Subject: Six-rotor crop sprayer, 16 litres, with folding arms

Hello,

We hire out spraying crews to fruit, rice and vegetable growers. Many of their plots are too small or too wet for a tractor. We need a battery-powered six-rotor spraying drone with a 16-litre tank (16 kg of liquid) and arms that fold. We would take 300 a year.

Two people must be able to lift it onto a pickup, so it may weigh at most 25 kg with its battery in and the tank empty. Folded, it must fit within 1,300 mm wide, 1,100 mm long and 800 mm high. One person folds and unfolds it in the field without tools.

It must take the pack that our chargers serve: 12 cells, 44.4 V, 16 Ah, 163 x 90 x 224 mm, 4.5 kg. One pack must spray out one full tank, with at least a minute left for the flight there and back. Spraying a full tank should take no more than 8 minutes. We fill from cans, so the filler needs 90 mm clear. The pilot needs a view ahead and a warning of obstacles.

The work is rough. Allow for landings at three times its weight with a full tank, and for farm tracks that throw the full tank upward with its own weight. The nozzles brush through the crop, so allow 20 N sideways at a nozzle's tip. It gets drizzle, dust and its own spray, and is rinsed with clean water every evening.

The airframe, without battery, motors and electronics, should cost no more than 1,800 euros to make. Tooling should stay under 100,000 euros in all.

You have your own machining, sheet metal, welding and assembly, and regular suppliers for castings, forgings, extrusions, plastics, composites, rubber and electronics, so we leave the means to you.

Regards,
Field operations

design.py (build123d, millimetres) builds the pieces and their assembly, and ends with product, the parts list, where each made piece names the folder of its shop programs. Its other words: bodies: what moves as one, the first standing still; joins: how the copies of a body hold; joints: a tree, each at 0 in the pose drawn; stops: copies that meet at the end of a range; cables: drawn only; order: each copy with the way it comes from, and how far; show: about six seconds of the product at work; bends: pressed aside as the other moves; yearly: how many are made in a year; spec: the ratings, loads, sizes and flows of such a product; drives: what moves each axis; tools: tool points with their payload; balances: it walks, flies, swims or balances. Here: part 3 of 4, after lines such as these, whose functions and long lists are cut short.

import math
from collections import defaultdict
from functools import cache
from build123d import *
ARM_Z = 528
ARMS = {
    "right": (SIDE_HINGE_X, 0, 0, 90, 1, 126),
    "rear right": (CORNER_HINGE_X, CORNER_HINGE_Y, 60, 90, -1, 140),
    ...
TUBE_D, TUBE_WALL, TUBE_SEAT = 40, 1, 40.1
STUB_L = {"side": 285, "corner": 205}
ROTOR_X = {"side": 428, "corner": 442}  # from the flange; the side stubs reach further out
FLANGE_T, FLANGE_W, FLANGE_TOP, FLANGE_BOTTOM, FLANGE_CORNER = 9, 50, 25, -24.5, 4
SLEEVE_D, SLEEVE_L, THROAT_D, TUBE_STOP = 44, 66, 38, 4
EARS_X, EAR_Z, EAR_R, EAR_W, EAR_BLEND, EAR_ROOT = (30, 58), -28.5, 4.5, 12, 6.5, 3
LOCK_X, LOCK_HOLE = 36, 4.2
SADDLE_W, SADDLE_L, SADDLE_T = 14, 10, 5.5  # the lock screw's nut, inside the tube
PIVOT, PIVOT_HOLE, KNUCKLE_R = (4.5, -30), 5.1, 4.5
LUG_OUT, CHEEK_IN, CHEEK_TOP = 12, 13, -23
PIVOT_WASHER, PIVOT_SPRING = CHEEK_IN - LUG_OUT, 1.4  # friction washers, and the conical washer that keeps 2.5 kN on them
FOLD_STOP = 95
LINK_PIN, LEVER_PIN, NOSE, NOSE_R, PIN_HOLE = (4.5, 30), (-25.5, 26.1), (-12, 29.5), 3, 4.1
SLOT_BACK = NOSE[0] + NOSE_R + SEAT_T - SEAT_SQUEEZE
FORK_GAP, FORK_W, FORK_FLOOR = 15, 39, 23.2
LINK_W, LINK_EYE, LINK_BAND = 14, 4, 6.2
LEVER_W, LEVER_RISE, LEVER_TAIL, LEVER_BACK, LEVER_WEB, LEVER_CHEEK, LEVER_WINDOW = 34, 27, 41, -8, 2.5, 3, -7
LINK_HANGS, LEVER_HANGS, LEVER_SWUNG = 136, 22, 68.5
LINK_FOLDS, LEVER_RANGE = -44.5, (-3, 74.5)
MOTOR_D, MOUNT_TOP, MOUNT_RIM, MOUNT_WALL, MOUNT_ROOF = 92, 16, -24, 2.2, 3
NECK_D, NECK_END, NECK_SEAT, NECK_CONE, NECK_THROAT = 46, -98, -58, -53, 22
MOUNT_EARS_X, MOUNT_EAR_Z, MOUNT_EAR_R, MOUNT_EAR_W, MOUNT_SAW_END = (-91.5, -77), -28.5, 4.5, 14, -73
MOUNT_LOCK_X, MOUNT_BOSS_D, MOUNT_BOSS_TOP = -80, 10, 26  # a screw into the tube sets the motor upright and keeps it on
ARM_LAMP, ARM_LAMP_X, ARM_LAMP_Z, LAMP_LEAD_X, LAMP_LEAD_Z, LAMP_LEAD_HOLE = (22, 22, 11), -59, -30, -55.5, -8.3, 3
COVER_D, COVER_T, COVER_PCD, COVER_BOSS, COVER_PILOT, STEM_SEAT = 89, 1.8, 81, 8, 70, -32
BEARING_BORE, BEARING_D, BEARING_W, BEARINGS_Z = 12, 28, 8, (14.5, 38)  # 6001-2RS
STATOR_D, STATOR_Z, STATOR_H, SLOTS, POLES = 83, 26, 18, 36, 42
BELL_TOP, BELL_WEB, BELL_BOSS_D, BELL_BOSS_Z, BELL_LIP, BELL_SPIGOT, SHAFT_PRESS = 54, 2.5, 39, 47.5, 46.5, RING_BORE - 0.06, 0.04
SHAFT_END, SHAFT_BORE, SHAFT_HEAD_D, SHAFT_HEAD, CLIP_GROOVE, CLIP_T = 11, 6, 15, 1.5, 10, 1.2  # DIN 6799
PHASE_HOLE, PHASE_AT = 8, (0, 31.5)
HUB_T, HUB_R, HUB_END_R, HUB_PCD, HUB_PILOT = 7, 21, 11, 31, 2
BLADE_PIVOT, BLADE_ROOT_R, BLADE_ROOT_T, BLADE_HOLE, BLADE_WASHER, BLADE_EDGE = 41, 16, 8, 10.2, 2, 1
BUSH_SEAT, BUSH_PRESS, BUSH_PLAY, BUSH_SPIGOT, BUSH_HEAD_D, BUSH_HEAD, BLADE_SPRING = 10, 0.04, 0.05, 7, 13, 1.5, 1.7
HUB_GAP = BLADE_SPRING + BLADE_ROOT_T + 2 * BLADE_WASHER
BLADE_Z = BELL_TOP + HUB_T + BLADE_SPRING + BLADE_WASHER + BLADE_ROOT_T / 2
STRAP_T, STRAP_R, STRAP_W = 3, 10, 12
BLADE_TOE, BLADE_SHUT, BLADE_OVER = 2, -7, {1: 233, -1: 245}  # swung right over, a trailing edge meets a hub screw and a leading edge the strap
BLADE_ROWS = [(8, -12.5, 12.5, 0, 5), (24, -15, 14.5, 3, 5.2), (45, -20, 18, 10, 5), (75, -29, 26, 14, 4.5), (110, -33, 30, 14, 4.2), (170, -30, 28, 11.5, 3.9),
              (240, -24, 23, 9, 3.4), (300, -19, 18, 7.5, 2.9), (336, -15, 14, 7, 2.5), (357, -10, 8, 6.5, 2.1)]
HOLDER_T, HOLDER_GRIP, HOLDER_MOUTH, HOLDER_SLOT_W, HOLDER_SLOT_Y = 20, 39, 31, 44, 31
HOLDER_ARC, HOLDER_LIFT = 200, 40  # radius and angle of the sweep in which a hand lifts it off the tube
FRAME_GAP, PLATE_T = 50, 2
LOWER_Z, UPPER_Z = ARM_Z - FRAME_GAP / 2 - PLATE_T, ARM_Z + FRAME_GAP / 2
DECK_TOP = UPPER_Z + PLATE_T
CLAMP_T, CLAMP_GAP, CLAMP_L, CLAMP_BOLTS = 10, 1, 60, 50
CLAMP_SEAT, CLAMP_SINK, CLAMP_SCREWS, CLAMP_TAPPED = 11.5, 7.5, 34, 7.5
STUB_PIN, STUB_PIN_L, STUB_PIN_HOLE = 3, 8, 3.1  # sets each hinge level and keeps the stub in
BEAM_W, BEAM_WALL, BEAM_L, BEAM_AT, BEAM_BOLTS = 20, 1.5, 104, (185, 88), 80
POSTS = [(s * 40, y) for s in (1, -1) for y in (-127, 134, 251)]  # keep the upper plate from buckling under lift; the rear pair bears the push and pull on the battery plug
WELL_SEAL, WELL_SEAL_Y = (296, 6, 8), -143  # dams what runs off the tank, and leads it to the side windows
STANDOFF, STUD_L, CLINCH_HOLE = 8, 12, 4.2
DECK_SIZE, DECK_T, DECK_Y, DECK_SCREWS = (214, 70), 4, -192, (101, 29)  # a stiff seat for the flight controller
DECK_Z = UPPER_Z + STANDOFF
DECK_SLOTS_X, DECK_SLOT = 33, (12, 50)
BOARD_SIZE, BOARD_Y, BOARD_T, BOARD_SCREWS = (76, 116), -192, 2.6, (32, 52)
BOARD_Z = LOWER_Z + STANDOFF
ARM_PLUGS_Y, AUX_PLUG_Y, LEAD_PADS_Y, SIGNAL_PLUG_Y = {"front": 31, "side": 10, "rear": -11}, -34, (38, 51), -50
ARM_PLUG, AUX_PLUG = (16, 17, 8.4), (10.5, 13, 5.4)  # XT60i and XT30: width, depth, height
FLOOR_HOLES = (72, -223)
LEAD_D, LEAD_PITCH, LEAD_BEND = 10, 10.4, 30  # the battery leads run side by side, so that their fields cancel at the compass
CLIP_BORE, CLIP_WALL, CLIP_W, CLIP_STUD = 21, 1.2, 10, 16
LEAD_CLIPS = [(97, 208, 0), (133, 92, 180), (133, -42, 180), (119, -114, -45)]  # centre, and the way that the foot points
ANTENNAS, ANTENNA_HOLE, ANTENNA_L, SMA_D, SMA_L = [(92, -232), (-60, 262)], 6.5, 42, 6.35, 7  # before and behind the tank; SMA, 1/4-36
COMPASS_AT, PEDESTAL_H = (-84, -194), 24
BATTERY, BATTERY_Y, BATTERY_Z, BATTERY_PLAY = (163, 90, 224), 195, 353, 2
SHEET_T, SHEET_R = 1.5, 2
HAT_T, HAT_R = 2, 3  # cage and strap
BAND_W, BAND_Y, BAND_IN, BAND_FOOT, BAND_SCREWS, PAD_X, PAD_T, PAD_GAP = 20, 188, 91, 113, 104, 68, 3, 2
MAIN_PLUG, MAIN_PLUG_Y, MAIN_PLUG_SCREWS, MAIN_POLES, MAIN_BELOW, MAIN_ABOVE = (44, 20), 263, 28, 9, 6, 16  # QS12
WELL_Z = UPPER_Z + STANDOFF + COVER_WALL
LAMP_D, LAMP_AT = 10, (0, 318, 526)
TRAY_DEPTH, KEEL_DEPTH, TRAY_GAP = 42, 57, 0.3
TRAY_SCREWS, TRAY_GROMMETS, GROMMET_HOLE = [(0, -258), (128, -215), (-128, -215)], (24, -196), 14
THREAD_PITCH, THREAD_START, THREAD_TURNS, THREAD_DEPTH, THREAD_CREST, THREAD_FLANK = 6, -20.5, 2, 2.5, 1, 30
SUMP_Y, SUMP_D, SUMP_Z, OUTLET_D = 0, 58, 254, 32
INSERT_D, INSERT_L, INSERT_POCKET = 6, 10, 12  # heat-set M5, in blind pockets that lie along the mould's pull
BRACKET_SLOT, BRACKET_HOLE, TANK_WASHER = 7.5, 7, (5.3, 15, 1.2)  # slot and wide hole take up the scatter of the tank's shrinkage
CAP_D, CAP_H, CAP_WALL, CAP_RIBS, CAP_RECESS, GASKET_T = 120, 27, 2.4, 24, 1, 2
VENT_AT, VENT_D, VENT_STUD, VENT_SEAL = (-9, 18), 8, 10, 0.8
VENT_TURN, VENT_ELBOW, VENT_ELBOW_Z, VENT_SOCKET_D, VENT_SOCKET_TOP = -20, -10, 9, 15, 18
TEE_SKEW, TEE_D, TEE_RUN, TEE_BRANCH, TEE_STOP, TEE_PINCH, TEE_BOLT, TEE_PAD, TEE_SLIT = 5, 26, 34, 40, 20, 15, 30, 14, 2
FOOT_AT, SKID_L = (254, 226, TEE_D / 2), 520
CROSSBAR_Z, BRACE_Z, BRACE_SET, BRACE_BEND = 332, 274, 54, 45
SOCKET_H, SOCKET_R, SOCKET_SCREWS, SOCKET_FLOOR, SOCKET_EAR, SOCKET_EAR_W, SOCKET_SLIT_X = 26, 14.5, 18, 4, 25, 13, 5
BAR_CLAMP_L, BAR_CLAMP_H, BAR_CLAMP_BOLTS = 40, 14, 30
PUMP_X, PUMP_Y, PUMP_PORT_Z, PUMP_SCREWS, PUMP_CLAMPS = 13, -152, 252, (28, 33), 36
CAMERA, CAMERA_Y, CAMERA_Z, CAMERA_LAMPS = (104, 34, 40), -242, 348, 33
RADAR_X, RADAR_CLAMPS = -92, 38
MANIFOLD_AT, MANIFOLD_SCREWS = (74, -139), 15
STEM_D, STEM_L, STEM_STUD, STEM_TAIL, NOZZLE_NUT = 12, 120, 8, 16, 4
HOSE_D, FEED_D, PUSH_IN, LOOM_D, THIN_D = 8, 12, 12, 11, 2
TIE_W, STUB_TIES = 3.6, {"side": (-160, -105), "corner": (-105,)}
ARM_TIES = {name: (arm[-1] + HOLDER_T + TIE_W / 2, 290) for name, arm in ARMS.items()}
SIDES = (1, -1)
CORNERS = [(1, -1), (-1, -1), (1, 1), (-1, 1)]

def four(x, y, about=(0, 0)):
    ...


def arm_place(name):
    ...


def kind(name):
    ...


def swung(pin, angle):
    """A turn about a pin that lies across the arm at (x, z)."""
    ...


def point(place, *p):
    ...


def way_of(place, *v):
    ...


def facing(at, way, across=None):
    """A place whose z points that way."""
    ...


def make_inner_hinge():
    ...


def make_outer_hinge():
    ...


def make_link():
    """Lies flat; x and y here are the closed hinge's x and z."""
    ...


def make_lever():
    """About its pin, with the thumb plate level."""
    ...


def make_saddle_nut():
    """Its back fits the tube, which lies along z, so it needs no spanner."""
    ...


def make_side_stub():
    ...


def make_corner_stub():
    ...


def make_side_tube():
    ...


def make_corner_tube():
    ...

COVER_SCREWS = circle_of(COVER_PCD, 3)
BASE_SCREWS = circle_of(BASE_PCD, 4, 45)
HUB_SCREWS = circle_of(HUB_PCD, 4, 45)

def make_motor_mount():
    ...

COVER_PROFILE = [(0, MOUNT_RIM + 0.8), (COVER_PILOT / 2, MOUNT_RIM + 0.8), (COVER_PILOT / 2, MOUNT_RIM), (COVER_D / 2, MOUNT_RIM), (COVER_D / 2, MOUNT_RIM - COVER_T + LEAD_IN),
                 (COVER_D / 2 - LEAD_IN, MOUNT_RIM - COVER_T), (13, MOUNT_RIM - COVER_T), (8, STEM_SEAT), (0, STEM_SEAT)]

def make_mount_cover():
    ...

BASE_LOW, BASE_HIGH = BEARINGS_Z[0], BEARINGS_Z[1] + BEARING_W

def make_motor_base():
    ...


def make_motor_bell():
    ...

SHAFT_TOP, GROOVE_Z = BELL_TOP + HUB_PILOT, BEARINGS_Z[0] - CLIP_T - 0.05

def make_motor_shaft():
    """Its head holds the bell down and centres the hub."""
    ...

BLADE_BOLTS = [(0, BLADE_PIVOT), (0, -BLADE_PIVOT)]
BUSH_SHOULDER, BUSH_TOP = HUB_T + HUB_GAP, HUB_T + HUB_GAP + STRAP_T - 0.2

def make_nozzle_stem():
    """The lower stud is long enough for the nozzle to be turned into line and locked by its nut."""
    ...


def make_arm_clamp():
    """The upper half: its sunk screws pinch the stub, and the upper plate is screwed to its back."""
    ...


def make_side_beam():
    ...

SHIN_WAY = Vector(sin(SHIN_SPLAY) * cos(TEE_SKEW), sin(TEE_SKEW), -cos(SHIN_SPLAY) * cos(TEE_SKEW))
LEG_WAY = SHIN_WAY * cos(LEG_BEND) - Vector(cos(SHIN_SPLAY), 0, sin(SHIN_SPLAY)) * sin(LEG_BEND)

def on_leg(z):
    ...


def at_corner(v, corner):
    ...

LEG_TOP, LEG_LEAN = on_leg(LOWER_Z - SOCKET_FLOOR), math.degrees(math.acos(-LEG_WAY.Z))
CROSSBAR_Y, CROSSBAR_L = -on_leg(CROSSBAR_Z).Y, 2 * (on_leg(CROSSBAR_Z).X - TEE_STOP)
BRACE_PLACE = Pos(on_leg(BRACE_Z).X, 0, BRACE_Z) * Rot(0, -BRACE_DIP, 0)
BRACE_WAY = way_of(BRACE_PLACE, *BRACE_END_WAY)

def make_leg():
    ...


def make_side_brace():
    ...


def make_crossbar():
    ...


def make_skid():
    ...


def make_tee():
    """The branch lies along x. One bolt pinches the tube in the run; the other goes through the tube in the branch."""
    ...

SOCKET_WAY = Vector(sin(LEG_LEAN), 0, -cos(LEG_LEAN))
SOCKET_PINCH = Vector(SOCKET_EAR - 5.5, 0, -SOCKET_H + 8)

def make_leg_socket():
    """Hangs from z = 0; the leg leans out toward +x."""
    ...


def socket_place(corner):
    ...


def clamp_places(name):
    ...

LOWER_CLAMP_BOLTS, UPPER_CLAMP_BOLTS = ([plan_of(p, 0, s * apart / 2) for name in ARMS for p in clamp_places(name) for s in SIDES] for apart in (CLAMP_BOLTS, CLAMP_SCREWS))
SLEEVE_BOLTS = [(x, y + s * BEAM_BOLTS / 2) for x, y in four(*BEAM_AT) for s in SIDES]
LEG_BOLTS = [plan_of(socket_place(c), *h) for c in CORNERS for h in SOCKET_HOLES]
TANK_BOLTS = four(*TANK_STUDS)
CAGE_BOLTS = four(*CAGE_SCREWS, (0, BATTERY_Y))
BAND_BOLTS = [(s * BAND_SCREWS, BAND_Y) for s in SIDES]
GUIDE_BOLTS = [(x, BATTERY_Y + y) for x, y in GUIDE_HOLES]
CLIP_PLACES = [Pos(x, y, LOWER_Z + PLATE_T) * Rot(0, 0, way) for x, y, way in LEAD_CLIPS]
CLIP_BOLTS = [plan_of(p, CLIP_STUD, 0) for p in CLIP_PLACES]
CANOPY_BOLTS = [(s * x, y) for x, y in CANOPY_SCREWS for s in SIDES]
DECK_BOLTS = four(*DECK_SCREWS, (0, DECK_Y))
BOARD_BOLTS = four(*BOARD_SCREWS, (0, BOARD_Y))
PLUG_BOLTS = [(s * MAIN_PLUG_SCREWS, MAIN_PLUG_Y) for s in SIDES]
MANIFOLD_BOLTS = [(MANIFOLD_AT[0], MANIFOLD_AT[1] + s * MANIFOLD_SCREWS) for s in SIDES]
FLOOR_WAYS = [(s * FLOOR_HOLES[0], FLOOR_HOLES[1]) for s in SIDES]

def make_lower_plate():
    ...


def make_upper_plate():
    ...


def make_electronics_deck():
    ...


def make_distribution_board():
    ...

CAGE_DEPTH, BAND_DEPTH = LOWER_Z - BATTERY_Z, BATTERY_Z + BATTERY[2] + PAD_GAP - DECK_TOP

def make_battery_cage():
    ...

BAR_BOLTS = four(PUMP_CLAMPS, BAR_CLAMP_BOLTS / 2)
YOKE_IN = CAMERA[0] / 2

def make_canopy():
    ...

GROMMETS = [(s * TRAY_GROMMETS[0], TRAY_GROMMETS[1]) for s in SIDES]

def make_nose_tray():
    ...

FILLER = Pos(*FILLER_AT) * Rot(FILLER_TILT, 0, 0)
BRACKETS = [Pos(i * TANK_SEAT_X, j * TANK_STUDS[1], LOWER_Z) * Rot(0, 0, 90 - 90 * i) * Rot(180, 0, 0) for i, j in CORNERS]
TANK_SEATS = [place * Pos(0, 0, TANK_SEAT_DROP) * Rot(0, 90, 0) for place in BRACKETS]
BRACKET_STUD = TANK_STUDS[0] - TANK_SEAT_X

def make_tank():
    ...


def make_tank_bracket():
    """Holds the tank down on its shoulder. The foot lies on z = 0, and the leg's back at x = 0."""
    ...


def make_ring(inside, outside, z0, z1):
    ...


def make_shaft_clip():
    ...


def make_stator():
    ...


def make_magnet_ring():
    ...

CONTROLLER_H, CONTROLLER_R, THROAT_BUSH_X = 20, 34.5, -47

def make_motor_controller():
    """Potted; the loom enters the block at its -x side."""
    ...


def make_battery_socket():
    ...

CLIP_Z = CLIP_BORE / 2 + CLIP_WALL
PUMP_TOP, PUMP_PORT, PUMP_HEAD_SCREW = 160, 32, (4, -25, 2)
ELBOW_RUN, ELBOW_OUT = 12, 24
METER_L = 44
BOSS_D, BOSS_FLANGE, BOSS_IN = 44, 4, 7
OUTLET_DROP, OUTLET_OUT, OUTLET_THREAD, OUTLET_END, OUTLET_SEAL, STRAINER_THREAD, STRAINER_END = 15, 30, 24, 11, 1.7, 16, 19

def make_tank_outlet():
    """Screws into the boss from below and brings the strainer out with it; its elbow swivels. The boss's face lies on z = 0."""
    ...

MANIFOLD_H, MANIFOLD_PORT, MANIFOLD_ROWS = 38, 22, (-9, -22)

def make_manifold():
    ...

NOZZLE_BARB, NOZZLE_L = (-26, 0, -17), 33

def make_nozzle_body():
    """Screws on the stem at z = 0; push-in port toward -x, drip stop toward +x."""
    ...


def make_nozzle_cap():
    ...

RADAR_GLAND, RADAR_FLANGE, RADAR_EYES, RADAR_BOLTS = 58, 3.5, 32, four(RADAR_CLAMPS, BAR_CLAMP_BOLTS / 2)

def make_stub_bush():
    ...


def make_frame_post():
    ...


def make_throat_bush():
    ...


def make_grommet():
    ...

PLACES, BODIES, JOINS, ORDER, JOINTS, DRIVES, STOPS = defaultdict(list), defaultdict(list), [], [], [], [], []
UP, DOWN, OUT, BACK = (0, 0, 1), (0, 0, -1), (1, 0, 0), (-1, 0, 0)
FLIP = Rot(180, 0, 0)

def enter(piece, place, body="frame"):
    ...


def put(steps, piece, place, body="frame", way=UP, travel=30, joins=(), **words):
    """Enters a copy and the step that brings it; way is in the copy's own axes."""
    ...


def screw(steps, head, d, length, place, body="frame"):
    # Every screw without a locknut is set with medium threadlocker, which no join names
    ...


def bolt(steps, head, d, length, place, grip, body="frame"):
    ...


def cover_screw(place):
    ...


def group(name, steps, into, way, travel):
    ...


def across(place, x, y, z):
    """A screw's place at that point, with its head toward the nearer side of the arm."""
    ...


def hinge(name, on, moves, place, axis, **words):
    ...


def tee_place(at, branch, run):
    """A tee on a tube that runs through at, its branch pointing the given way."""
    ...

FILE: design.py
# Landing gear: each leg is pushed up through its tees
def leg(steps, corner, tees):
    way, shin = at_corner(LEG_WAY, corner), at_corner(SHIN_WAY, corner)
    return put(steps, "Leg", facing(at_corner(LEG_TOP, corner), -way, shin - way * shin.dot(way)), way=DOWN, travel=250, joins=[(t, "clamp") for t in tees])


def leg_tee(steps, corner, z, leg_copy=None):
    """Slides down that leg; without one, goes on the end of the bar that is there."""
    branch = at_corner(BRACE_WAY if z == BRACE_Z else Vector(-1, 0, 0), corner)
    place = tee_place(at_corner(on_leg(z), corner), branch, at_corner(LEG_WAY, corner))
    slide = {"from": -at_corner(LEG_WAY, corner), "travel": 250} if leg_copy else {"from": -branch, "travel": 30}
    return put(steps, "Tee", place, joins=[(leg_copy, "clamp")] if leg_copy else (), **slide)


def crossbar(steps, corner):
    place = tee_place(at_corner(on_leg(CROSSBAR_Z), corner), Vector(-corner[0], 0, 0), at_corner(LEG_WAY, corner))
    return put(steps, "Crossbar", place * Pos(TEE_STOP, 0, 0) * Rot(90, 0, 0), way=OUT)


def brace(steps, corner):
    return put(steps, "Side brace", Rot(0, 0, 90 - 90 * corner[0]) * BRACE_PLACE, **{"from": at_corner(BRACE_WAY, corner), "travel": 30})


FRONT_RIGHT, FRONT_LEFT, REAR_RIGHT, REAR_LEFT = CORNERS
legs = {FRONT_RIGHT: leg(ORDER, FRONT_RIGHT, [])}
leg_tee(ORDER, FRONT_RIGHT, BRACE_Z, legs[FRONT_RIGHT])
brace(ORDER, FRONT_RIGHT)
leg_tee(ORDER, FRONT_RIGHT, CROSSBAR_Z, legs[FRONT_RIGHT])
front_bar = crossbar(ORDER, FRONT_RIGHT)
legs[REAR_RIGHT] = leg(ORDER, REAR_RIGHT, [leg_tee(ORDER, REAR_RIGHT, BRACE_Z)])
leg_tee(ORDER, REAR_RIGHT, CROSSBAR_Z, legs[REAR_RIGHT])
crossbar(ORDER, REAR_RIGHT)
aside = []
legs[FRONT_LEFT] = leg(aside, FRONT_LEFT, [leg_tee(ORDER, FRONT_LEFT, CROSSBAR_Z)])
leg_tee(aside, FRONT_LEFT, BRACE_Z, legs[FRONT_LEFT])
group("front left leg", aside, ORDER, at_corner(LEG_WAY, FRONT_LEFT), 200)
brace(ORDER, FRONT_LEFT)
legs[REAR_LEFT] = leg(ORDER, REAR_LEFT, [leg_tee(ORDER, REAR_LEFT, z) for z in (BRACE_Z, CROSSBAR_Z)])
for side in SIDES:
    feet = [put(ORDER, "Tee", tee_place(at_corner(Vector(FOOT_AT), c), -at_corner(SHIN_WAY, c), Vector(0, 1, 0)), way=BACK) for c in CORNERS if c[0] == side]
    place = Pos(side * FOOT_AT[0], -SKID_L / 2, FOOT_AT[2]) * Rot(0, 0, 90)
    skid = put(ORDER, "Skid", place, way=BACK, travel=SKID_L, joins=[(t, "clamp") for t in feet])
    for x, turn in ((0, -90), (SKID_L, 90)):
        put(ORDER, "Skid plug", place * Pos(x, 0, 0) * Rot(0, turn, 0), travel=14, joins=[(skid, "press")])
for place in list(PLACES["Tee"]):
    outward = FLIP if way_of(place, *UP).dot(Vector(place.position.X, place.position.Y, 0)) < 0 else Pos()
    for x in (TEE_PINCH, TEE_BOLT):
        bolt(ORDER, "Button", 4, 35, place * outward * Pos(x, 0, TEE_PAD), 2 * TEE_PAD)
for corner in CORNERS:
    place = socket_place(corner)
    put(ORDER, "Leg socket", place, way=-SOCKET_WAY, joins=[(legs[corner], "clamp")])
    screw(ORDER, "Cap", 4, 12, across(place, SOCKET_PINCH.X, -SOCKET_EAR_W / 2, SOCKET_PINCH.Z))

# Lower plate with all that stands on it, battery cage and distribution board
aside = []
lower = put(aside, "Lower plate", Pos(0, 0, LOWER_Z))
for place in [Pos(x, y, LOWER_Z + PLATE_T) * FLIP for x, y in CAGE_BOLTS + TANK_BOLTS] + [Pos(x, y, LOWER_Z) for x, y in CLIP_BOLTS]:  # their heads lie flush, so no screw end meets a cable
    put(aside, "Clinch stud", place, way=DOWN, travel=STUD_L + 1, joins=[(lower, "press")])
for x, y in TRAY_SCREWS + MANIFOLD_BOLTS:
    put(aside, "Clinch nut M3", Pos(x, y, LOWER_Z + PLATE_T), travel=3, joins=[(lower, "press")])
for x, y in BOARD_BOLTS:
    put(aside, "Standoff", Pos(x, y, LOWER_Z), way=DOWN, travel=10, joins=[(lower, "press")])
for x, y in FLOOR_WAYS:
    put(aside, "Grommet", Pos(x, y, LOWER_Z + PLATE_T), travel=6, joins=[(lower, "snap")])
put(aside, "Battery cage", Pos(0, BATTERY_Y, BATTERY_Z - HAT_T), way=DOWN)
for x, y in CAGE_BOLTS:
    put(aside, "Locknut M4", Pos(x, y, LOWER_Z - HAT_T) * FLIP, travel=STUD_L)
SADDLES = defaultdict(list)
for name in ARMS:
    for place in clamp_places(name):
        SADDLES[name].append(put(aside, "Tapped arm clamp", place * facing((0, 0, 0), OUT, (0, -1, 0)), way=(0, -1, 0)))
    put(aside, "Stub pin", place * Pos(0, 0, -FRAME_GAP / 2), travel=STUB_PIN_L + 1, joins=[(SADDLES[name][-1], "press")])
for x, y in SLEEVE_BOLTS:
    put(aside, "Beam sleeve", Pos(x, y, LOWER_Z + PLATE_T))
for x, y in LOWER_CLAMP_BOLTS + SLEEVE_BOLTS:
    screw(aside, "Button", 4, 10, Pos(x, y, LOWER_Z) * FLIP)

for x, y in ANTENNAS:
    put(aside, "Radio antenna", Pos(x, y, LOWER_Z), way=DOWN, travel=SMA_L + 1)
    put(aside, "Antenna nut", Pos(x, y, LOWER_Z + PLATE_T), travel=SMA_L)
MANIFOLD = Pos(*MANIFOLD_AT, LOWER_Z)
put(aside, "Manifold", MANIFOLD, way=DOWN)
for x, y in MANIFOLD_BOLTS:
    screw(aside, "Button", 3, 8, Pos(x, y, LOWER_Z - 3) * FLIP)
RECEIVER = Pos(0, -226, LOWER_Z) * FLIP
put(aside, "Receiver", RECEIVER, joins=[(lower, "glue")])  # on an adhesive pad
group("lower plate", aside, ORDER, UP, 160)
for x, y in LEG_BOLTS:
    screw(ORDER, "Button", 4, 10, Pos(x, y, LOWER_Z + PLATE_T))


def board_edge(side, y):
    return Pos(side * BOARD_SIZE[0] / 2, BOARD_Y + y, BOARD_Z + BOARD_T) * Rot(0, 0, 90 - 90 * side)


aside, sockets = [], []
board = put(aside, "Distribution board", Pos(0, BOARD_Y, BOARD_Z))
for size, y in [("Arm", y) for y in ARM_PLUGS_Y.values()] + [("Auxiliary", AUX_PLUG_Y)]:
    sockets += [(size, board_edge(side, y), put(aside, f"{size} socket", board_edge(side, y), travel=10, joins=[(board, "solder")])) for side in SIDES]
group("board", aside, ORDER, UP, 30)
for x, y in BOARD_BOLTS:
    screw(ORDER, "Button", 3, 8, Pos(x, y, BOARD_Z + BOARD_T))
for x, y in four(*BEAM_AT):
    put(ORDER, "Side beam", Pos(x, y, ARM_Z), travel=FRAME_GAP + 1)
for place in CLIP_PLACES:
    put(ORDER, "Lead clip", place, travel=STUD_L)
    put(ORDER, "Locknut M4", place * Pos(CLIP_STUD, 0, 2 * CLIP_WALL), travel=STUD_L)

# Arms
ARM_AT, STUBS, HOLDS, NOZZLES, BENDS = {}, {}, {}, {}, []


def motor(name, place, into):
    """Builds one motor in its mount; gives the mount."""
    arm, rotor, stack, bell, housed = f"{name} arm", f"{name} rotor", [], [], []

    def bearing(steps, z, travel):
        outer = put(steps, "Bearing outer ring", place * Pos(0, 0, z), arm, DOWN, travel)
        steps[-1]["put"].append(enter("Bearing inner ring", place * Pos(0, 0, z), rotor))
        return outer, steps[-1]["put"][-1]

    base = put(stack, "Motor base", place, arm)
    low = bearing(stack, BEARINGS_Z[0], BEARING_W + 2)
    stator = put(stack, "Stator", place, arm, joins=[(base, "glue")])
    cup = put(bell, "Motor bell", place, rotor)
    # The shaft is pressed into the bell; in the inner rings it is a push fit, shut in by bell and clip
    shaft = put(bell, "Motor shaft", place, rotor, travel=46, joins=[(cup, "press")])
    high = bearing(bell, BEARINGS_Z[1], BASE_HIGH - SHAFT_END + 1)
    magnets = put(bell, "Magnet ring", place, rotor, DOWN, 40, [(cup, "glue")])
    group(f"{name} bell", bell, stack, way_of(place, *UP), 40)
    JOINS.extend([[low[0], base, "press"], [high[0], base, "glue"], [shaft, low[1], "press"], [high[1], shaft, "press"]])
    put(stack, "Shaft clip", place * Pos(0, 0, GROOVE_Z + 0.05), rotor, BACK, 18, [(shaft, "snap")])
    mount = put(housed, "Motor mount", place, arm)
    group(f"{name} motor", stack, housed, way_of(place, *UP), 20)
    for x, y in BASE_SCREWS:
        screw(housed, "Cap", 4, 12, place * Pos(x, y, MOUNT_TOP - MOUNT_ROOF) * FLIP, arm)
    put(housed, "Throat bush", place * facing((THROAT_BUSH_X, 0, 0), OUT, UP), arm, DOWN, 60, [(mount, "press")])
    aside = []
    cover = put(aside, "Mount cover", place, arm)
    put(aside, "Motor controller", place * Pos(0, 0, COVER_PROFILE[0][1]), arm, joins=[(cover, "glue")])
    group(f"{name} controller", aside, housed, way_of(place, *DOWN), 30)
    for x, y in COVER_SCREWS:
        screw(housed, "Button", 3, 8, place * Pos(x, y, MOUNT_RIM - COVER_T) * FLIP, arm)
    put(housed, "Arm lamp", place, arm, DOWN, 15, [(mount, "glue")])
    group(f"{name} drive", housed, into, way_of(place, *OUT), 45)
    # 100 rpm/V: 0.095 N m per ampere, 36 A rated and 60 A peak; 4,400 rpm unloaded at 44.4 V. A full craft hovers at 3,000 rpm and 2.2 N m
    DRIVES.append({"joint": f"{name} rotor", "by": [stator, magnets], "rated": 3.4, "peak": 5.7, "speed": 26400})
    return mount


for name, (_, _, _, fold, spin, _) in ARMS.items():
    arm, steps = f"{name} arm", []
    inner_at = arm_place(name)
    outer_at = inner_at * swung(PIVOT, fold)
    ARM_AT[name] = (inner_at, outer_at, outer_at * Pos(ROTOR_X[kind(name)], 0, 0))
    outer = put(steps, "Outer hinge", outer_at, arm)
    inner = put(steps, "Inner hinge", inner_at)
    washers = [put(steps, "Pivot washer", across(inner_at, PIVOT[0], s * LUG_OUT, PIVOT[1]), **{"from": way_of(inner_at, -0.5, 0, -1), "travel": 20}) for s in SIDES]
    screw(steps, "Button", 5, 60, across(outer_at, PIVOT[0], -FLANGE_W / 2, PIVOT[1]), arm)
    put(steps, "Pivot spring", across(outer_at, PIVOT[0], FLANGE_W / 2, PIVOT[1]), arm, travel=12)
    put(steps, "Locknut M5", across(outer_at, PIVOT[0], FLANGE_W / 2 + PIVOT_SPRING, PIVOT[1]), arm, travel=12)
    pad = put(steps, "Latch pad", inner_at * facing((SLOT_BACK, 0, NOSE[1]), BACK, UP), travel=8, joins=[(inner, "glue")])
    link_at = outer_at * swung(LINK_PIN, LINK_HANGS)
    link = put(steps, "Link", link_at * Rot(90, 0, 0), f"{name} link", **{"from": way_of(outer_at, *UP), "travel": 20})
    bolt(steps, "Button", 4, 45, across(outer_at, LINK_PIN[0], -FORK_W / 2, LINK_PIN[1]), FORK_W, arm)
    opened = LEVER_SWUNG if name == "front right" else LEVER_HANGS
    lever_at = link_at * Pos(LEVER_PIN[0], 0, LEVER_PIN[1]) * Rot(0, LEVER_RISE + opened, 0)
    lever = put(steps, "Lever", lever_at, f"{name} lever", DOWN, 25)
    BENDS.append([pad, lever])
    waves = [put(steps, "Lever washer", across(lever_at, 0, s * LINK_W / 2, 0), f"{name} lever", **{"from": way_of(lever_at, *DOWN), "travel": 20}) for s in SIDES]
    put(steps, "Lever pin", across(lever_at, 0, -LEVER_W / 2 + 1, 0), f"{name} lever", travel=LEVER_W, joins=[(lever, "press")])
    STUBS[name] = put(steps, f"{kind(name).title()} stub", inner_at * Pos(-TUBE_STOP, 0, 0) * Rot(0, 0, 180), way=OUT, travel=65, joins=[(inner, "clamp")])
    put(steps, "Stub bush", inner_at * facing((-TUBE_STOP - STUB_L[kind(name)], 0, 0), BACK), travel=10, joins=[(STUBS[name], "press")])
    tube_copy = put(steps, f"{kind(name).title()} tube", outer_at * Pos(TUBE_STOP, 0, 0), arm, OUT, 65, [(outer, "clamp")])
    for place, way, body in ((inner_at, -1, "frame"), (outer_at, 1, arm)):
        for s in SIDES:
            put(steps, "Saddle nut", place * facing((way * LOCK_X, 0, 0), OUT, (0, 0, -s)), body, path=[way_of(place, 0, -s, 0) * 2, way_of(place, -way, 0, 0) * (LOCK_X + SADDLE_L)])
            screw(steps, "Button", 4, 8, across(place, way * LOCK_X, s * SLEEVE_D / 2, 0), body)
        for x in EARS_X:
            screw(steps, "Cap", 3, 12, across(place, way * x, -EAR_W / 2, EAR_Z), body)
    JOINS.append([motor(name, ARM_AT[name][2], steps), tube_copy, "clamp"])
    screw(steps, "Button", 4, 8, ARM_AT[name][2] * Pos(MOUNT_LOCK_X, 0, MOUNT_BOSS_TOP), arm)
    for x in MOUNT_EARS_X:
        screw(steps, "Cap", 4, 16, across(ARM_AT[name][2], x, -MOUNT_EAR_W / 2, MOUNT_EAR_Z), arm)
    if "front" not in name:
        NOZZLES[name] = ARM_AT[name][2] * Pos(0, 0, STEM_SEAT - STEM_L - STEM_TAIL / 2)
        put(steps, "Nozzle stem", ARM_AT[name][2] * Pos(0, 0, STEM_SEAT), arm, DOWN, 10)
        put(steps, "Nozzle nut", NOZZLES[name], arm, DOWN, STEM_TAIL)
        put(steps, "Nozzle body", NOZZLES[name], arm, DOWN, 10)
        steps[-1]["put"].append(enter("Nozzle cap", NOZZLES[name] * Pos(0, 0, -NOZZLE_L), arm))
    group(arm, steps, ORDER, UP, 60)
    JOINS += [[lower_half, STUBS[name], "clamp"] for lower_half in SADDLES[name]]
    for place in clamp_places(name):
        put(ORDER, "Arm clamp", place * facing((0, 0, 0), OUT, (0, 1, 0)), way=(0, 1, 0), joins=[(STUBS[name], "clamp")])
        for s in SIDES:
            screw(ORDER, "Cap", 4, 20, place * Pos(0, s * CLAMP_BOLTS / 2, CLAMP_SEAT))
    # The washers brake the unlatched arm with about 6 N m, its weight when level; raised, it hangs on the latch, past dead centre
    hinge(f"{name} fold", "frame", arm, inner_at * Pos(PIVOT[0], 0, PIVOT[1]), (0, 1, 0), range=[-fold, FOLD_STOP - fold], holds_by=[washers[0], outer])
    STOPS += [{"joint": f"{name} fold", "at": end, "between": [outer, inner]} for end in (-fold, FOLD_STOP - fold)]
    hinge(f"{name} link", arm, f"{name} link", outer_at * Pos(LINK_PIN[0], 0, LINK_PIN[1]), (0, 1, 0), range=[LINK_FOLDS - LINK_HANGS, 0], after={f"{name} lever": LEVER_HANGS - opened}, holds_by="hand")
    hinge(f"{name} lever", f"{name} link", f"{name} lever", lever_at, (0, 1, 0), range=[end - opened for end in LEVER_RANGE], holds_by=[waves[0], link])
    HOLDS[name] = (tube_copy, opened)
    put(ORDER, "Lever strap", inner_at, joins=[(inner, "tie")], in_place="tied")
for size, place, socket in sockets:
    put(ORDER, f"{size} plug", place, way=OUT, travel=9, joins=[(socket, "press")])  # held by its sprung contacts, and pulled by hand

# Upper plate and electronics
aside = []
upper = put(aside, "Upper plate", Pos(0, 0, UPPER_Z))
for x, y in CANOPY_BOLTS + DECK_BOLTS:
    put(aside, "Standoff", Pos(x, y, UPPER_Z), way=DOWN, travel=10, joins=[(upper, "press")])
for x, y in PLUG_BOLTS:
    put(aside, "Clinch nut M3", Pos(x, y, UPPER_Z) * FLIP, travel=3, joins=[(upper, "press")])
for place in [Pos(x, y, UPPER_Z) for x, y in BAND_BOLTS + GUIDE_BOLTS] + [Pos(x, y, DECK_TOP) * FLIP for x, y in POSTS]:
    put(aside, "Clinch stud", place, way=DOWN, travel=STUD_L + 1, joins=[(upper, "press")])
for x, y in POSTS:
    put(aside, "Frame post", Pos(x, y, LOWER_Z + PLATE_T), way=DOWN, travel=STUD_L)
MAIN = Pos(0, MAIN_PLUG_Y, DECK_TOP)
main_socket = put(aside, "Battery socket", MAIN)
for x, y in PLUG_BOLTS:
    screw(aside, "Button", 3, 8, Pos(x, y, DECK_TOP + 3))
group("upper plate", aside, ORDER, UP, 40)
for length, points in ((8, UPPER_CLAMP_BOLTS), (10, SLEEVE_BOLTS)):
    for x, y in points:
        screw(ORDER, "Button", 4, length, Pos(x, y, DECK_TOP))
for x, y in POSTS:
    screw(ORDER, "Button", 4, 10, Pos(x, y, LOWER_Z) * FLIP)
put(ORDER, "Battery guide", Pos(0, BATTERY_Y, LOWER_Z), travel=FRAME_GAP + 10)
for x, y in GUIDE_BOLTS:
    put(ORDER, "Locknut M4", Pos(x, y, DECK_TOP + PLATE_T), travel=STUD_L)
put(ORDER, "Well seal", Pos(0, WELL_SEAL_Y, DECK_TOP), travel=10, joins=[(upper, "glue")])
deck = put(ORDER, "Electronics deck", Pos(0, DECK_Y, DECK_Z))
for x, y in DECK_BOLTS:
    screw(ORDER, "Button", 3, 8, Pos(x, y, DECK_Z + DECK_T))
UNITS_X, UNITS_Z = {"Flight controller": 0, "Power module": 70}, DECK_Z + DECK_T
for piece, x in UNITS_X.items():
    put(ORDER, piece, Pos(x, DECK_Y, UNITS_Z), joins=[(deck, "glue")])  # on adhesive pads
pedestal = put(ORDER, "Antenna pedestal", Pos(*COMPASS_AT, UNITS_Z), joins=[(deck, "glue")])
COMPASS = Pos(*COMPASS_AT, UNITS_Z + PEDESTAL_H)
put(ORDER, "Satellite antenna", COMPASS, joins=[(pedestal, "glue")])

# Covers, tank and battery
TRAY = Pos(0, 0, LOWER_Z) * Rot(0, 180, 0)
for x, y in TRAY_SCREWS:
    put(ORDER, "Tray spacer", TRAY * Pos(x, y, 0), travel=8)
aside = []
tray = put(aside, "Nose tray", TRAY)
for x, y in GROMMETS:
    put(aside, "Grommet", TRAY * Pos(x, y, TRAY_DEPTH), travel=6, joins=[(tray, "snap")])
group("tray", aside, ORDER, DOWN, 50)
for x, y in TRAY_SCREWS:
    cover_screw(TRAY * Pos(x, y, TRAY_DEPTH))
for x, y in CANOPY_BOLTS:
    put(ORDER, "Canopy collar", Pos(x, y, DECK_TOP), travel=STANDOFF)
canopy = put(ORDER, "Canopy", Pos(), travel=100)
for x, y in CANOPY_BOLTS:
    cover_screw(Pos(x, y, WELL_Z))
put(ORDER, "Status lamp", facing(LAMP_AT, (0, 1, 0)), travel=16, joins=[(canopy, "glue")])
aside = []
tank = put(aside, "Tank", Pos())
for place in TANK_SEATS:
    put(aside, "Tank insert", place, travel=INSERT_L + 1, joins=[(tank, "press")])
put(aside, "Outlet boss", Pos(0, SUMP_Y, SUMP_Z), way=DOWN, travel=BOSS_IN + 1, joins=[(tank, "weld")])
group("tank", aside, ORDER, UP, 330)
for place, seat in zip(BRACKETS, TANK_SEATS):
    put(ORDER, "Tank bracket", place, travel=STUD_L)
    put(ORDER, "Locknut M4", place * Pos(BRACKET_STUD, 0, SHEET_T), travel=STUD_L)
    put(ORDER, "Tank washer", seat * Pos(0, 0, SHEET_T), travel=5)
    screw(ORDER, "Button", 5, 10, seat * Pos(0, 0, SHEET_T + TANK_WASHER[2]))
OUTLET, aside = Pos(0, SUMP_Y, SUMP_Z - BOSS_FLANGE) * Rot(0, 0, 220), []
put(aside, "Tank outlet", OUTLET)
put(aside, "Outlet seal", OUTLET * Pos(0, 0, -OUTLET_SEAL), travel=STRAINER_END + 3)
put(aside, "Strainer", OUTLET * Pos(0, 0, OUTLET_END), travel=10)
group("outlet", aside, ORDER, DOWN, 50)
CAP = FILLER * Pos(0, 0, GASKET_T)
aside = []
cap = put(aside, "Tank cap", CAP, "cap")
put(aside, "Cap gasket", CAP * FLIP, "cap", UP, joins=[(cap, "press")])
put(aside, "Vent seal", CAP * Pos(*VENT_AT, CAP_WALL + VENT_SEAL / 2), "cap", travel=5)
VENT = CAP * Pos(*VENT_AT, CAP_WALL + VENT_SEAL) * Rot(0, 0, VENT_TURN)
put(aside, "Vent", VENT, "cap", travel=VENT_STUD + 2)
aside[-1]["put"].append(enter("Vent valve", VENT, "cap"))
put(aside, "Vent nut", CAP * Pos(*VENT_AT, 0) * FLIP, "cap")
group("cap", aside, ORDER, way_of(CAP, *UP), 4 * THREAD_PITCH)
ORDER[-1].update(lead=THREAD_PITCH, at=CAP.position)
JOINTS.append({"name": "cap", "type": "screw", "on": "frame", "moves": "cap", "at": CAP.position, "axis": way_of(CAP, *UP), "pitch": THREAD_PITCH, "range": [0, 1440], "comes_out": True})
put(ORDER, "Battery", Pos(0, BATTERY_Y, BATTERY_Z), travel=220)
BAND, aside = Pos(0, BAND_Y, DECK_TOP + BAND_DEPTH + HAT_T) * FLIP, []
strap = put(aside, "Battery strap", BAND)
for s in SIDES:
    put(aside, "Battery pad", BAND * Pos(s * PAD_X, 0, HAT_T), joins=[(strap, "glue")])
group("strap", aside, ORDER, UP, 30)
for x, y in BAND_BOLTS:
    put(ORDER, "Thumb nut", Pos(x, y, DECK_TOP + HAT_T), travel=STUD_L)
put(ORDER, "Battery plug", MAIN, travel=12, joins=[(main_socket, "press")])  # held by its sprung contacts, and pulled by hand


# Pump, camera and radar on the front crossbar
def before_bar(x, ahead):
    """Faces forward, y up, that far in front of the crossbar's axis."""
    return Pos(x, CROSSBAR_Y - ahead, CROSSBAR_Z) * Rot(90, 0, 0)


for x, ahead in [(middle + s * half, ahead) for middle, half, ahead in ((PUMP_X, PUMP_CLAMPS, 1), (RADAR_X, RADAR_CLAMPS, -1)) for s in SIDES]:
    for piece, s in (("Tapped bar clamp", -ahead), ("Bar clamp", ahead)):
        put(ORDER, piece, facing((x, CROSSBAR_Y, CROSSBAR_Z), OUT, (0, 0, s)), way=(0, 1, 0), travel=14, joins=[(front_bar, "clamp")])
for x, y in RADAR_BOLTS:
    screw(ORDER, "Button", 4, 40, before_bar(RADAR_X, -BAR_CLAMP_H) * Pos(x, y, 0) * FLIP)
put(ORDER, "Camera yoke", before_bar(PUMP_X, BAR_CLAMP_H))
for x, y in BAR_BOLTS:
    screw(ORDER, "Button", 4, 40, before_bar(PUMP_X, BAR_CLAMP_H + SHEET_T) * Pos(x, y, 0))
PUMP, aside = Pos(PUMP_X, PUMP_Y, PUMP_PORT_Z), []
pump = put(aside, "Pump", PUMP)
pump_rotor = enter("Pump rotor", PUMP, "pump rotor")
aside[-1]["put"].append(pump_rotor)
put(aside, "Pump plate", before_bar(PUMP_X, -BAR_CLAMP_H - PLATE_T))
for x, y in four(*PUMP_SCREWS):
    screw(aside, "Button", 4, 10, before_bar(PUMP_X, -BAR_CLAMP_H) * Pos(x, y, 0))
ELBOWS = {}
for s, opens in ((1, UP), (-1, (0, 1, 0))):
    place = PUMP * facing((s * PUMP_PORT, 0, 0), (s, 0, 0), opens)
    coupling = put(aside, "Pump coupling", place, travel=10, joins=[(pump, "press")])
    ELBOWS[s] = place * Pos(0, 0, 17)
    elbow = put(aside, "Elbow", ELBOWS[s], travel=14, joins=[(coupling, "press")])
METER = ELBOWS[-1] * Pos(ELBOW_OUT, 0, ELBOW_RUN) * Rot(90, 0, 0)
put(aside, "Flow meter", METER, way=OUT, travel=14, joins=[(elbow, "press")])
ORDER += [{"group": "pump", "steps": aside}, {"put": ["@pump"], "path": [[0, 11, 0], [0, 0, -190]]}]
hinge("pump", "frame", "pump rotor", PUMP * Pos(0, 0, 100), UP)
DRIVES.append({"joint": "pump", "by": [pump, pump_rotor], "rated": 0.15, "peak": 0.3, "speed": 18000})
for x, y in BAR_BOLTS:
    put(ORDER, "Locknut M4", before_bar(PUMP_X, -BAR_CLAMP_H - PLATE_T) * Pos(x, y, 0) * FLIP, travel=10)
LENS = Pos(PUMP_X, CAMERA_Y, CAMERA_Z) * Rot(90, 0, 0)
put(ORDER, "Camera", LENS, travel=40)
ORDER[-1]["put"] += [enter("Camera lamp", LENS * Pos(s * CAMERA_LAMPS, 0, CAMERA[1] / 2 - 3)) for s in SIDES]
for s in SIDES:
    screw(ORDER, "Button", 4, 8, LENS * Rot(0, s * 90, 0) * Pos(0, 0, YOKE_IN + SHEET_T))
RADAR = before_bar(RADAR_X, BAR_CLAMP_H)
put(ORDER, "Radar", RADAR)
for x, y in RADAR_BOLTS:
    put(ORDER, "Locknut M4", RADAR * Pos(x, y, RADAR_FLANGE), travel=10)

# Hose ties, then propellers and their holders
for name in NOZZLES:
    arm, (inner_at, outer_at, _) = f"{name} arm", ARM_AT[name]
    for at, stations, body, tied in ((inner_at, STUB_TIES[kind(name)], "frame", STUBS[name]), (outer_at, ARM_TIES[name], arm, HOLDS[name][0])):
        for x in stations:
            put(ORDER, "Cable tie", at * Pos(x, 0, 0) * Rot(0, -90, 0), body, joins=[(tied, "tie")], in_place="tied")
HOLDER_OFF = {name: arm[-1] + HOLDER_T - (ROTOR_X[kind(name)] - BLADE_ROWS[-1][0]) + 1 for name, arm in ARMS.items()}  # the slide that frees the blades' tips
for name, (_, _, _, fold, spin, holder_x) in ARMS.items():
    _, outer_at, place = ARM_AT[name]
    rotor, hub_top, off = f"{name} rotor", BELL_TOP + HUB_T, HOLDER_OFF[name]
    bare = {f"{name} fold": -fold, f"{name} holder.slide": off, f"{name} holder.turn": HOLDER_LIFT}
    aside = []
    hub = put(aside, "Propeller hub", place * Pos(0, 0, BELL_TOP), rotor)
    for x, y in BLADE_BOLTS:
        put(aside, "Blade bush", place * Pos(x, y, BELL_TOP), rotor, DOWN, BUSH_TOP + 1, [(hub, "press")])
    group(f"{name} hub", aside, ORDER, way_of(place, *UP), 30)
    for x, y in HUB_SCREWS:
        screw(ORDER, "Cap", 3, 12, place * Pos(x, y, hub_top), rotor)
    for side, (x, y), s in zip("AB", BLADE_BOLTS, SIDES):
        pivot = place * Pos(x, y, BLADE_Z)
        put(ORDER, "Blade spring", place * Pos(x, y, hub_top), rotor, travel=18)
        put(ORDER, "Blade washer", place * Pos(x, y, hub_top + BLADE_SPRING), rotor, travel=18)
        copy = put(ORDER, "Blade CCW" if spin > 0 else "Blade CW", pivot * Rot(0, 0, 180 + s * BLADE_TOE), f"{name} blade {side}")
        washer = put(ORDER, "Blade washer", pivot * Pos(0, 0, BLADE_ROOT_T / 2), rotor, travel=12)
        hinge(f"{name} blade {side}", rotor, f"{name} blade {side}", pivot, (0, 0, -s), range=[BLADE_SHUT, BLADE_OVER[s * spin]], after=bare, holds_by=[washer, copy])
    put(ORDER, "Hub strap", place * Pos(0, 0, hub_top + HUB_GAP), rotor)
    for x, y in BLADE_BOLTS:
        screw(ORDER, "Button", 5, 10, place * Pos(x, y, hub_top + HUB_GAP + STRAP_T), rotor)
    spread = {f"{name} fold": -fold, f"{name} blade A": 90 + BLADE_TOE, f"{name} blade B": 90 + BLADE_TOE}
    hinge(rotor, f"{name} arm", rotor, place * Pos(0, 0, STATOR_Z), (0, 0, spin), after=spread | bare)
    holder_at = outer_at * facing((holder_x, 0, 0), OUT, (0, 1, 0))
    put(ORDER, "Blade holder", holder_at, f"{name} holder", path=[way_of(outer_at, *BACK) * off, way_of(outer_at, *UP) * 110])
    # With the arm raised and latched, the holder is slid along the tube until the blades are out of its slots, and lifted away
    latched = {f"{name} fold": -fold, f"{name} link": -LINK_HANGS, f"{name} lever": -HOLDS[name][1]}
    JOINTS.append({"name": f"{name} holder", "type": "turn-slide", "on": f"{name} arm", "moves": f"{name} holder", "at": point(outer_at, holder_x - HOLDER_ARC, 0, 0), "axis": way_of(outer_at, *BACK),
                   "about": way_of(outer_at, 0, -1, 0), "range": {"slide": [0, off], "turn": [0, HOLDER_LIFT]}, "loose": True, "after": latched | {f"{name} holder.slide": off}})

# ---------------------------------------------------------------- cables and hoses

CABLES = []


def via(at, way, body="frame", place=Location()):
    return [body, point(place, *at), way_of(place, *way)]


def cable(d, finish, *through):
    CABLES.append({"d": d, "finish": finish, "through": list(through)})


def left_or_right(side, *points):
    return [via((side * at[0], *at[1:]), (side * way[0], *way[1:])) for at, way in points]


def in_frame(side, *points):
    """Points between the plates, their heights taken from the arms' axes."""
    return left_or_right(side, *[((x, y, ARM_Z + up), way) for (x, y, up), way in points])


# Supply rails
#   44.4 V, 110 A in hover with a full tank, 216 A at the motors' rated torque and 360 A for seconds: battery (400 A), QS12 plug (250 A, 400 A peak; the only hard disconnect),
#   a pair of 25 mm2 silicone leads, distribution board
#     each rotor: XT60i socket, loom of two twisted 12 AWG leads and a signal lead (60 A peak), 80 A controller, three phase leads; no encoder, no brake
#       5 V, 0.2 A from that controller: arm lamp
#     pump: 5 A fuse, right XT30 socket, its own driver (1.5 A)
#     power module: 3 A fuse, left XT30 socket
#   12 V, 1 A from the power module, passed on by the flight controller: radar, receiver, and from there the camera
#   5 V, 1 A from the power module: flight controller, and from there satellite antenna, flow meter and status lamp
# Signals: flight controller to the board's header (six motors), to the pump, and from radar, flow meter, satellite antenna and receiver; a coaxial lead to each radio antenna.
# The motors are stopped by radio; an aircraft has no stop button.
WIRE, HOSE, AHEAD, ASTERN = "black rubber", "clear", (0, -1, 0), (0, 1, 0)
BOARD_TOP = BOARD_Z + BOARD_T
PLUG_X, PLUG_UP = BOARD_SIZE[0] / 2 + ARM_PLUG[1], BOARD_TOP + ARM_PLUG[2] / 2 - ARM_Z
CHANNEL_X = 130  # cables and hoses pass outboard of the tank and the nuts of its brackets
LOOM_WAYS = {
    "front": [((108, -152, -10), (1, 0, 0.1))],
    "side": [((97, -155, 2), (0.6, 0.8, 0.15)), ((CHANNEL_X, -82, 5), ASTERN), ((CHANNEL_X - 3, -38, 3), ASTERN)],
    "rear": [((101, -174, 7), (0.45, 0.85, 0.3)), ((CHANNEL_X, -90, 17), ASTERN), ((CHANNEL_X, 100, 17), ASTERN)],
}

for name, (x, y, *_) in ARMS.items():
    (inner_at, outer_at, place), arm, side = ARM_AT[name], f"{name} arm", math.copysign(1, x)
    row = name.split()[0] if y else "side"
    mouth = (22 if row == "side" else 12) - TUBE_STOP - STUB_L[kind(name)]
    cable(LOOM_D, WIRE, *in_frame(side, ((PLUG_X, BOARD_Y + ARM_PLUGS_Y[row], PLUG_UP), OUT), *LOOM_WAYS[row]), via((mouth, 0, 0), OUT, place=inner_at), via((-SLEEVE_L, 0, 0), OUT, place=inner_at),
          via((-4, 0, 3), OUT, place=inner_at), via((13, 0, 3), OUT, arm, outer_at), via((SLEEVE_L + 10, 0, 0), OUT, arm, outer_at), via((NECK_END, 0, 0), OUT, arm, place), via((1 - CONTROLLER_R, 0, 0), OUT, arm, place))
    cable(5, WIRE, via((*PHASE_AT, COVER_PROFILE[0][1] + CONTROLLER_H), UP, arm, place), via((*PHASE_AT, STATOR_Z - 3.5), UP, arm, place))
    cable(THIN_D, WIRE, via((LAMP_LEAD_X, 0, -NECK_D / 2), UP, arm, place), via((LAMP_LEAD_X, 0, LAMP_LEAD_Z - 8), UP, arm, place), via((THROAT_BUSH_X, 0, LAMP_LEAD_Z), OUT, arm, place),
          via((-CONTROLLER_R, 0, LAMP_LEAD_Z), OUT, arm, place))

# The battery leads stay together from the socket to the board: one above the other in their clips down the right side, side by side at the lands
CLIP_UP = CLIP_Z - FRAME_GAP / 2
REAR_CLIP, *SIDE_CLIPS, FRONT_CLIP = [(x, y, CLIP_UP) for x, y, _ in LEAD_CLIPS]
PAIR_WAY = [*[((x, MAIN_PLUG_Y, CLIP_UP), OUT, UP) for x in (40, 60)], (REAR_CLIP, AHEAD, UP), ((REAR_CLIP[0], 180, CLIP_UP), AHEAD, UP), *[(at, AHEAD, UP) for at in SIDE_CLIPS], ((SIDE_CLIPS[1][0], -80, CLIP_UP), AHEAD, UP),
            (FRONT_CLIP, (-1, -1, 0), UP), ((78, -134, -2), (-1, -0.3, 0.45), (0.35, -0.5, 0.8))]
for s, colour, land in zip(SIDES, ("red rubber", WIRE), LEAD_PADS_Y):
    run = [(tuple(Vector(at) + Vector(apart).normalized() * s * LEAD_PITCH / 2), way) for at, way, apart in PAIR_WAY]
    cable(LEAD_D, colour, via((s * MAIN_POLES, MAIN_PLUG_Y, DECK_TOP - MAIN_BELOW), DOWN), *in_frame(1, *run), via((LEAD_BEND, BOARD_Y + land, BOARD_TOP + LEAD_BEND), BACK), via((0, BOARD_Y + land, BOARD_TOP), DOWN))
    top = DECK_TOP + 2 * MAIN_ABOVE
    cable(LEAD_D, colour, *[via((s * MAIN_POLES, MAIN_PLUG_Y - 2 * LEAD_BEND, z), UP) for z in (BATTERY_Z + BATTERY[2], top)], via((s * MAIN_POLES, MAIN_PLUG_Y - LEAD_BEND, top + LEAD_BEND), ASTERN),
          via((s * MAIN_POLES, MAIN_PLUG_Y, top), DOWN))

PORT_Z, AUX_X, AUX_Z = UNITS_Z + 12, BOARD_SIZE[0] / 2 + AUX_PLUG[1], BOARD_TOP + AUX_PLUG[2] / 2
GROMMET_Z, RECEIVER_Z = LOWER_Z - TRAY_DEPTH, LOWER_Z - 9


def from_controller(side, y):
    """Out of the flight controller's side and down through the deck."""
    return left_or_right(side, ((23, DECK_Y + y, PORT_Z), OUT), ((DECK_SLOTS_X + 1, DECK_Y + y, DECK_Z + 1), DOWN))


def through_floor(side, dx, dy, way=DOWN):
    return left_or_right(side, ((FLOOR_HOLES[0] + dx, FLOOR_HOLES[1] + dy, LOWER_Z + 1), way))


def through_grommet(side, dx, dy):
    return left_or_right(side, ((TRAY_GROMMETS[0] + dx, TRAY_GROMMETS[1] + dy, GROMMET_Z + 2), DOWN))


def from_receiver(side):
    """Out of its antenna port and up through the floor."""
    return [*left_or_right(side, ((22, -236, RECEIVER_Z), OUT), ((62, -229, RECEIVER_Z - 2), OUT)), *through_floor(side, 2, -2.5, UP)]


def down_the_left(x):
    return in_frame(-1, ((x - 20, -122, -20), (0.7, 0.7, 0)), ((x, -84, -22), ASTERN), ((x, 90, -22), ASTERN), ((x - 33, 172, -21), ASTERN), ((x - 33, 222, -17), ASTERN))


cable(3, WIRE, *from_controller(1, -18), via((0, BOARD_Y + SIGNAL_PLUG_Y, BOARD_TOP), DOWN))  # motor signals
cable(3, WIRE, via((23, DECK_Y + 8, PORT_Z), OUT), via((UNITS_X["Power module"] - 22, DECK_Y + 8, PORT_Z), OUT))  # 5 V and 12 V
cable(3, WIRE, via((-23, DECK_Y, PORT_Z), BACK), via((26, 0, 4), BACK, place=COMPASS))
cable(3, WIRE, via((-AUX_X, BOARD_Y + AUX_PLUG_Y, AUX_Z), BACK), *in_frame(1, ((-62, -225, 2), UP), ((-50, -218, 14), OUT), ((18, -198, 16), OUT)), via((DECK_SLOTS_X + 2, DECK_Y - 2, DECK_Z + 1), UP),
      via((UNITS_X["Power module"] - 22, DECK_Y - 2, PORT_Z), OUT))  # power module's supply
cable(3, WIRE, *from_controller(-1, -18), *through_floor(-1, -2, -2), via((-58, -224, RECEIVER_Z - 5), OUT), via((-22, -226, RECEIVER_Z), OUT))  # receiver
cable(3, WIRE, *from_controller(-1, -10), *through_floor(-1, -2, 2), *through_grommet(-1, 0, -2.2), via((-58, -212, 422), (-1, -0.3, -0.5)), via((0, RADAR_GLAND, 10), AHEAD, place=RADAR))
cable(3, WIRE, *from_controller(-1, 10), *through_floor(-1, 2, 2), *through_grommet(-1, 0, 2.2), via((-62, -170, 400), (-0.6, 0.3, -0.8)), via((-74, -128, 308), DOWN), via((20, 0, 12), DOWN, place=METER))
cable(3, WIRE, via((22, -226, RECEIVER_Z), OUT), via((34, -213, RECEIVER_Z - 7), (-0.2, 1, -0.6)), *through_grommet(1, -1.8, -2.2), via((56, -214, 420), (0.4, -0.2, -1)), via((PUMP_X + 25, CAMERA_Y + 8, CAMERA_Z + CAMERA[2] / 2), DOWN))
cable(3, WIRE, via((AUX_X, BOARD_Y + AUX_PLUG_Y, AUX_Z), OUT), *through_floor(1, -2, -0.5), *through_grommet(1, 2.4, -0.8), via((8, -8, PUMP_TOP), DOWN, place=PUMP))  # pump supply
cable(3, WIRE, *from_controller(1, -10), *through_floor(1, 2, 2), *through_grommet(1, -0.5, 3), via((2, -8, PUMP_TOP), DOWN, place=PUMP))  # pump signal
cable(3, WIRE, *from_controller(-1, 18), *in_frame(-1, ((66, -138, 2), (1, 0.3, -0.6))), *down_the_left(CHANNEL_X - 2), *in_frame(-1, ((66, 250, 0), BACK), ((22, 282, LAMP_AT[2] - ARM_Z), (-1, 0.4, 0))),
      via(Vector(LAMP_AT) - Vector(0, 10, 0), ASTERN))
ANTENNA_TOPS = [via((x, y, LOWER_Z + SMA_L), DOWN) for x, y in ANTENNAS]
cable(THIN_D, WIRE, *from_receiver(1), *in_frame(1, ((83, -229, -11), (1, -0.35, 0))), ANTENNA_TOPS[0])
cable(THIN_D, WIRE, *from_receiver(-1), *in_frame(-1, ((84, -219, -17), (0.8, 0.6, 0)), ((101, -170, -22), ASTERN)), *down_the_left(CHANNEL_X + 2), *in_frame(-1, ((70, 258, -11), (-1, 0.4, 0))), ANTENNA_TOPS[1])

# Liquid: tank outlet, flow meter, pump, manifold, four nozzles
cable(FEED_D, HOSE, via((OUTLET_OUT, 0, -OUTLET_DROP), OUT, place=OUTLET), via((METER_L, 0, 0), BACK, place=METER))
cable(FEED_D, HOSE, via((ELBOW_OUT, 0, ELBOW_RUN), OUT, place=ELBOWS[1]), via((0, 0, -MANIFOLD_H), UP, place=MANIFOLD))
HOSE_Z, HOSE_DIP = -(TUBE_D + HOSE_D) / 2 - 0.2, -32
HOSE_BOW = 64  # sideways at the folded hinge: the slack that the raised arm takes up
for name, nozzle in NOZZLES.items():
    (inner_at, outer_at, place), arm, side = ARM_AT[name], f"{name} arm", math.copysign(1, ARMS[name][0])
    z, y = LOWER_Z + MANIFOLD_ROWS[kind(name) == "corner"], MANIFOLD_AT[1]
    route = [((side * MANIFOLD_AT[0] + MANIFOLD_PORT, y, z), OUT), *[((94, y, z), OUT)] * (side < 0), ((CHANNEL_X, y + 34, z), ASTERN)]
    route += [((CHANNEL_X, -32, z), ASTERN), ((162, 0, z + 2), OUT), ((205, 0, z + 2), OUT)] if kind(name) == "side" else [((CHANNEL_X, 100, z), ASTERN), ((124, 180, z), ASTERN), ((146, 224, z + 6), (0.8, 0.6, 0.1))]
    cable(HOSE_D, HOSE, *left_or_right(side, *route), *[via((x, 0, HOSE_Z), OUT, place=inner_at) for x in STUB_TIES[kind(name)]], via((-SLEEVE_L - 8, side * 14, HOSE_DIP), (1, side * 0.9, -0.3), place=inner_at),
          via((-18, side * HOSE_BOW, -56), (1, 0, -1), place=inner_at), via((SLEEVE_L + 18, side * 14, HOSE_DIP), (1, -side * 0.9, 0.3), arm, outer_at),
          via((SLEEVE_L + 50, 0, HOSE_Z), OUT, arm, outer_at), *[via((x, 0, HOSE_Z), OUT, arm, outer_at) for x in ARM_TIES[name]], via((-92, 0, -100), (0.3, 0, -1), arm, place), via(NOZZLE_BARB, OUT, arm, nozzle))

if __name__ == "__main__":
    def copies(piece, shape):
        return [place * shape for place in PLACES[piece]]

    assembly = Compound(children=[
        *copies("Leg", make_leg()),  # Leg
        *copies("Tee", make_tee()),  # Tee
        *copies("Side brace", make_side_brace()),  # Side brace
        *copies("Crossbar", make_crossbar()),  # Crossbar
        *copies("Skid", make_skid()),  # Skid
        *copies("Leg socket", make_leg_socket()),  # Leg socket
        *copies("Lower plate", make_lower_plate()),  # Lower plate
        *copies("Grommet", make_grommet()),  # Grommet
        *copies("Battery cage", make_battery_cage()),  # Battery cage
        *copies("Manifold", make_manifold()),  # Manifold
        *copies("Distribution board", make_distribution_board()),  # Distribution board
        *copies("Side beam", make_side_beam()),  # Side beam
        *copies("Outer hinge", make_outer_hinge()),  # Outer hinge
        *copies("Inner hinge", make_inner_hinge()),  # Inner hinge
        *copies("Link", make_link()),  # Link
        *copies("Lever", make_lever()),  # Lever
        *copies("Side stub", make_side_stub()),  # Side stub
        *copies("Stub bush", make_stub_bush()),  # Stub bush
        *copies("Side tube", make_side_tube()),  # Side tube
        *copies("Saddle nut", make_saddle_nut()),  # Saddle nut
        *copies("Motor base", make_motor_base()),  # Motor base
        *copies("Stator", make_stator()),  # Stator
        *copies("Motor bell", make_motor_bell()),  # Motor bell
        *copies("Motor shaft", make_motor_shaft()),  # Motor shaft
        *copies("Magnet ring", make_magnet_ring()),  # Magnet ring
        *copies("Shaft clip", make_shaft_clip()),  # Shaft clip
        *copies("Motor mount", make_motor_mount()),  # Motor mount
        *copies("Throat bush", make_throat_bush()),  # Throat bush
        *copies("Mount cover", make_mount_cover()),  # Mount cover
        *copies("Motor controller", make_motor_controller()),  # Motor controller
        *copies("Nozzle stem", make_nozzle_stem()),  # Nozzle stem
        *copies("Nozzle body", make_nozzle_body()),  # Nozzle body
        *copies("Nozzle cap", make_nozzle_cap()),  # Nozzle cap
        *copies("Arm clamp", make_arm_clamp()),  # Arm clamp
        *copies("Corner stub", make_corner_stub()),  # Corner stub
        *copies("Corner tube", make_corner_tube()),  # Corner tube
        *copies("Upper plate", make_upper_plate()),  # Upper plate
        *copies("Frame post", make_frame_post()),  # Frame post
        *copies("Battery socket", make_battery_socket()),  # Battery socket
        *copies("Electronics deck", make_electronics_deck()),  # Electronics deck
        *copies("Nose tray", make_nose_tray()),  # Nose tray
        *copies("Canopy", make_canopy()),  # Canopy
        *copies("Tank", make_tank()),  # Tank
        *copies("Tank insert", make_ring(5, INSERT_D, -INSERT_L, 0)),  # Tank insert
        *copies("Tank bracket", make_tank_bracket()),  # Tank bracket
        *copies("Tank washer", make_ring(*TANK_WASHER[:2], 0, TANK_WASHER[2])),  # Tank washer
        *copies("Tank outlet", make_tank_outlet()),  # Tank outlet
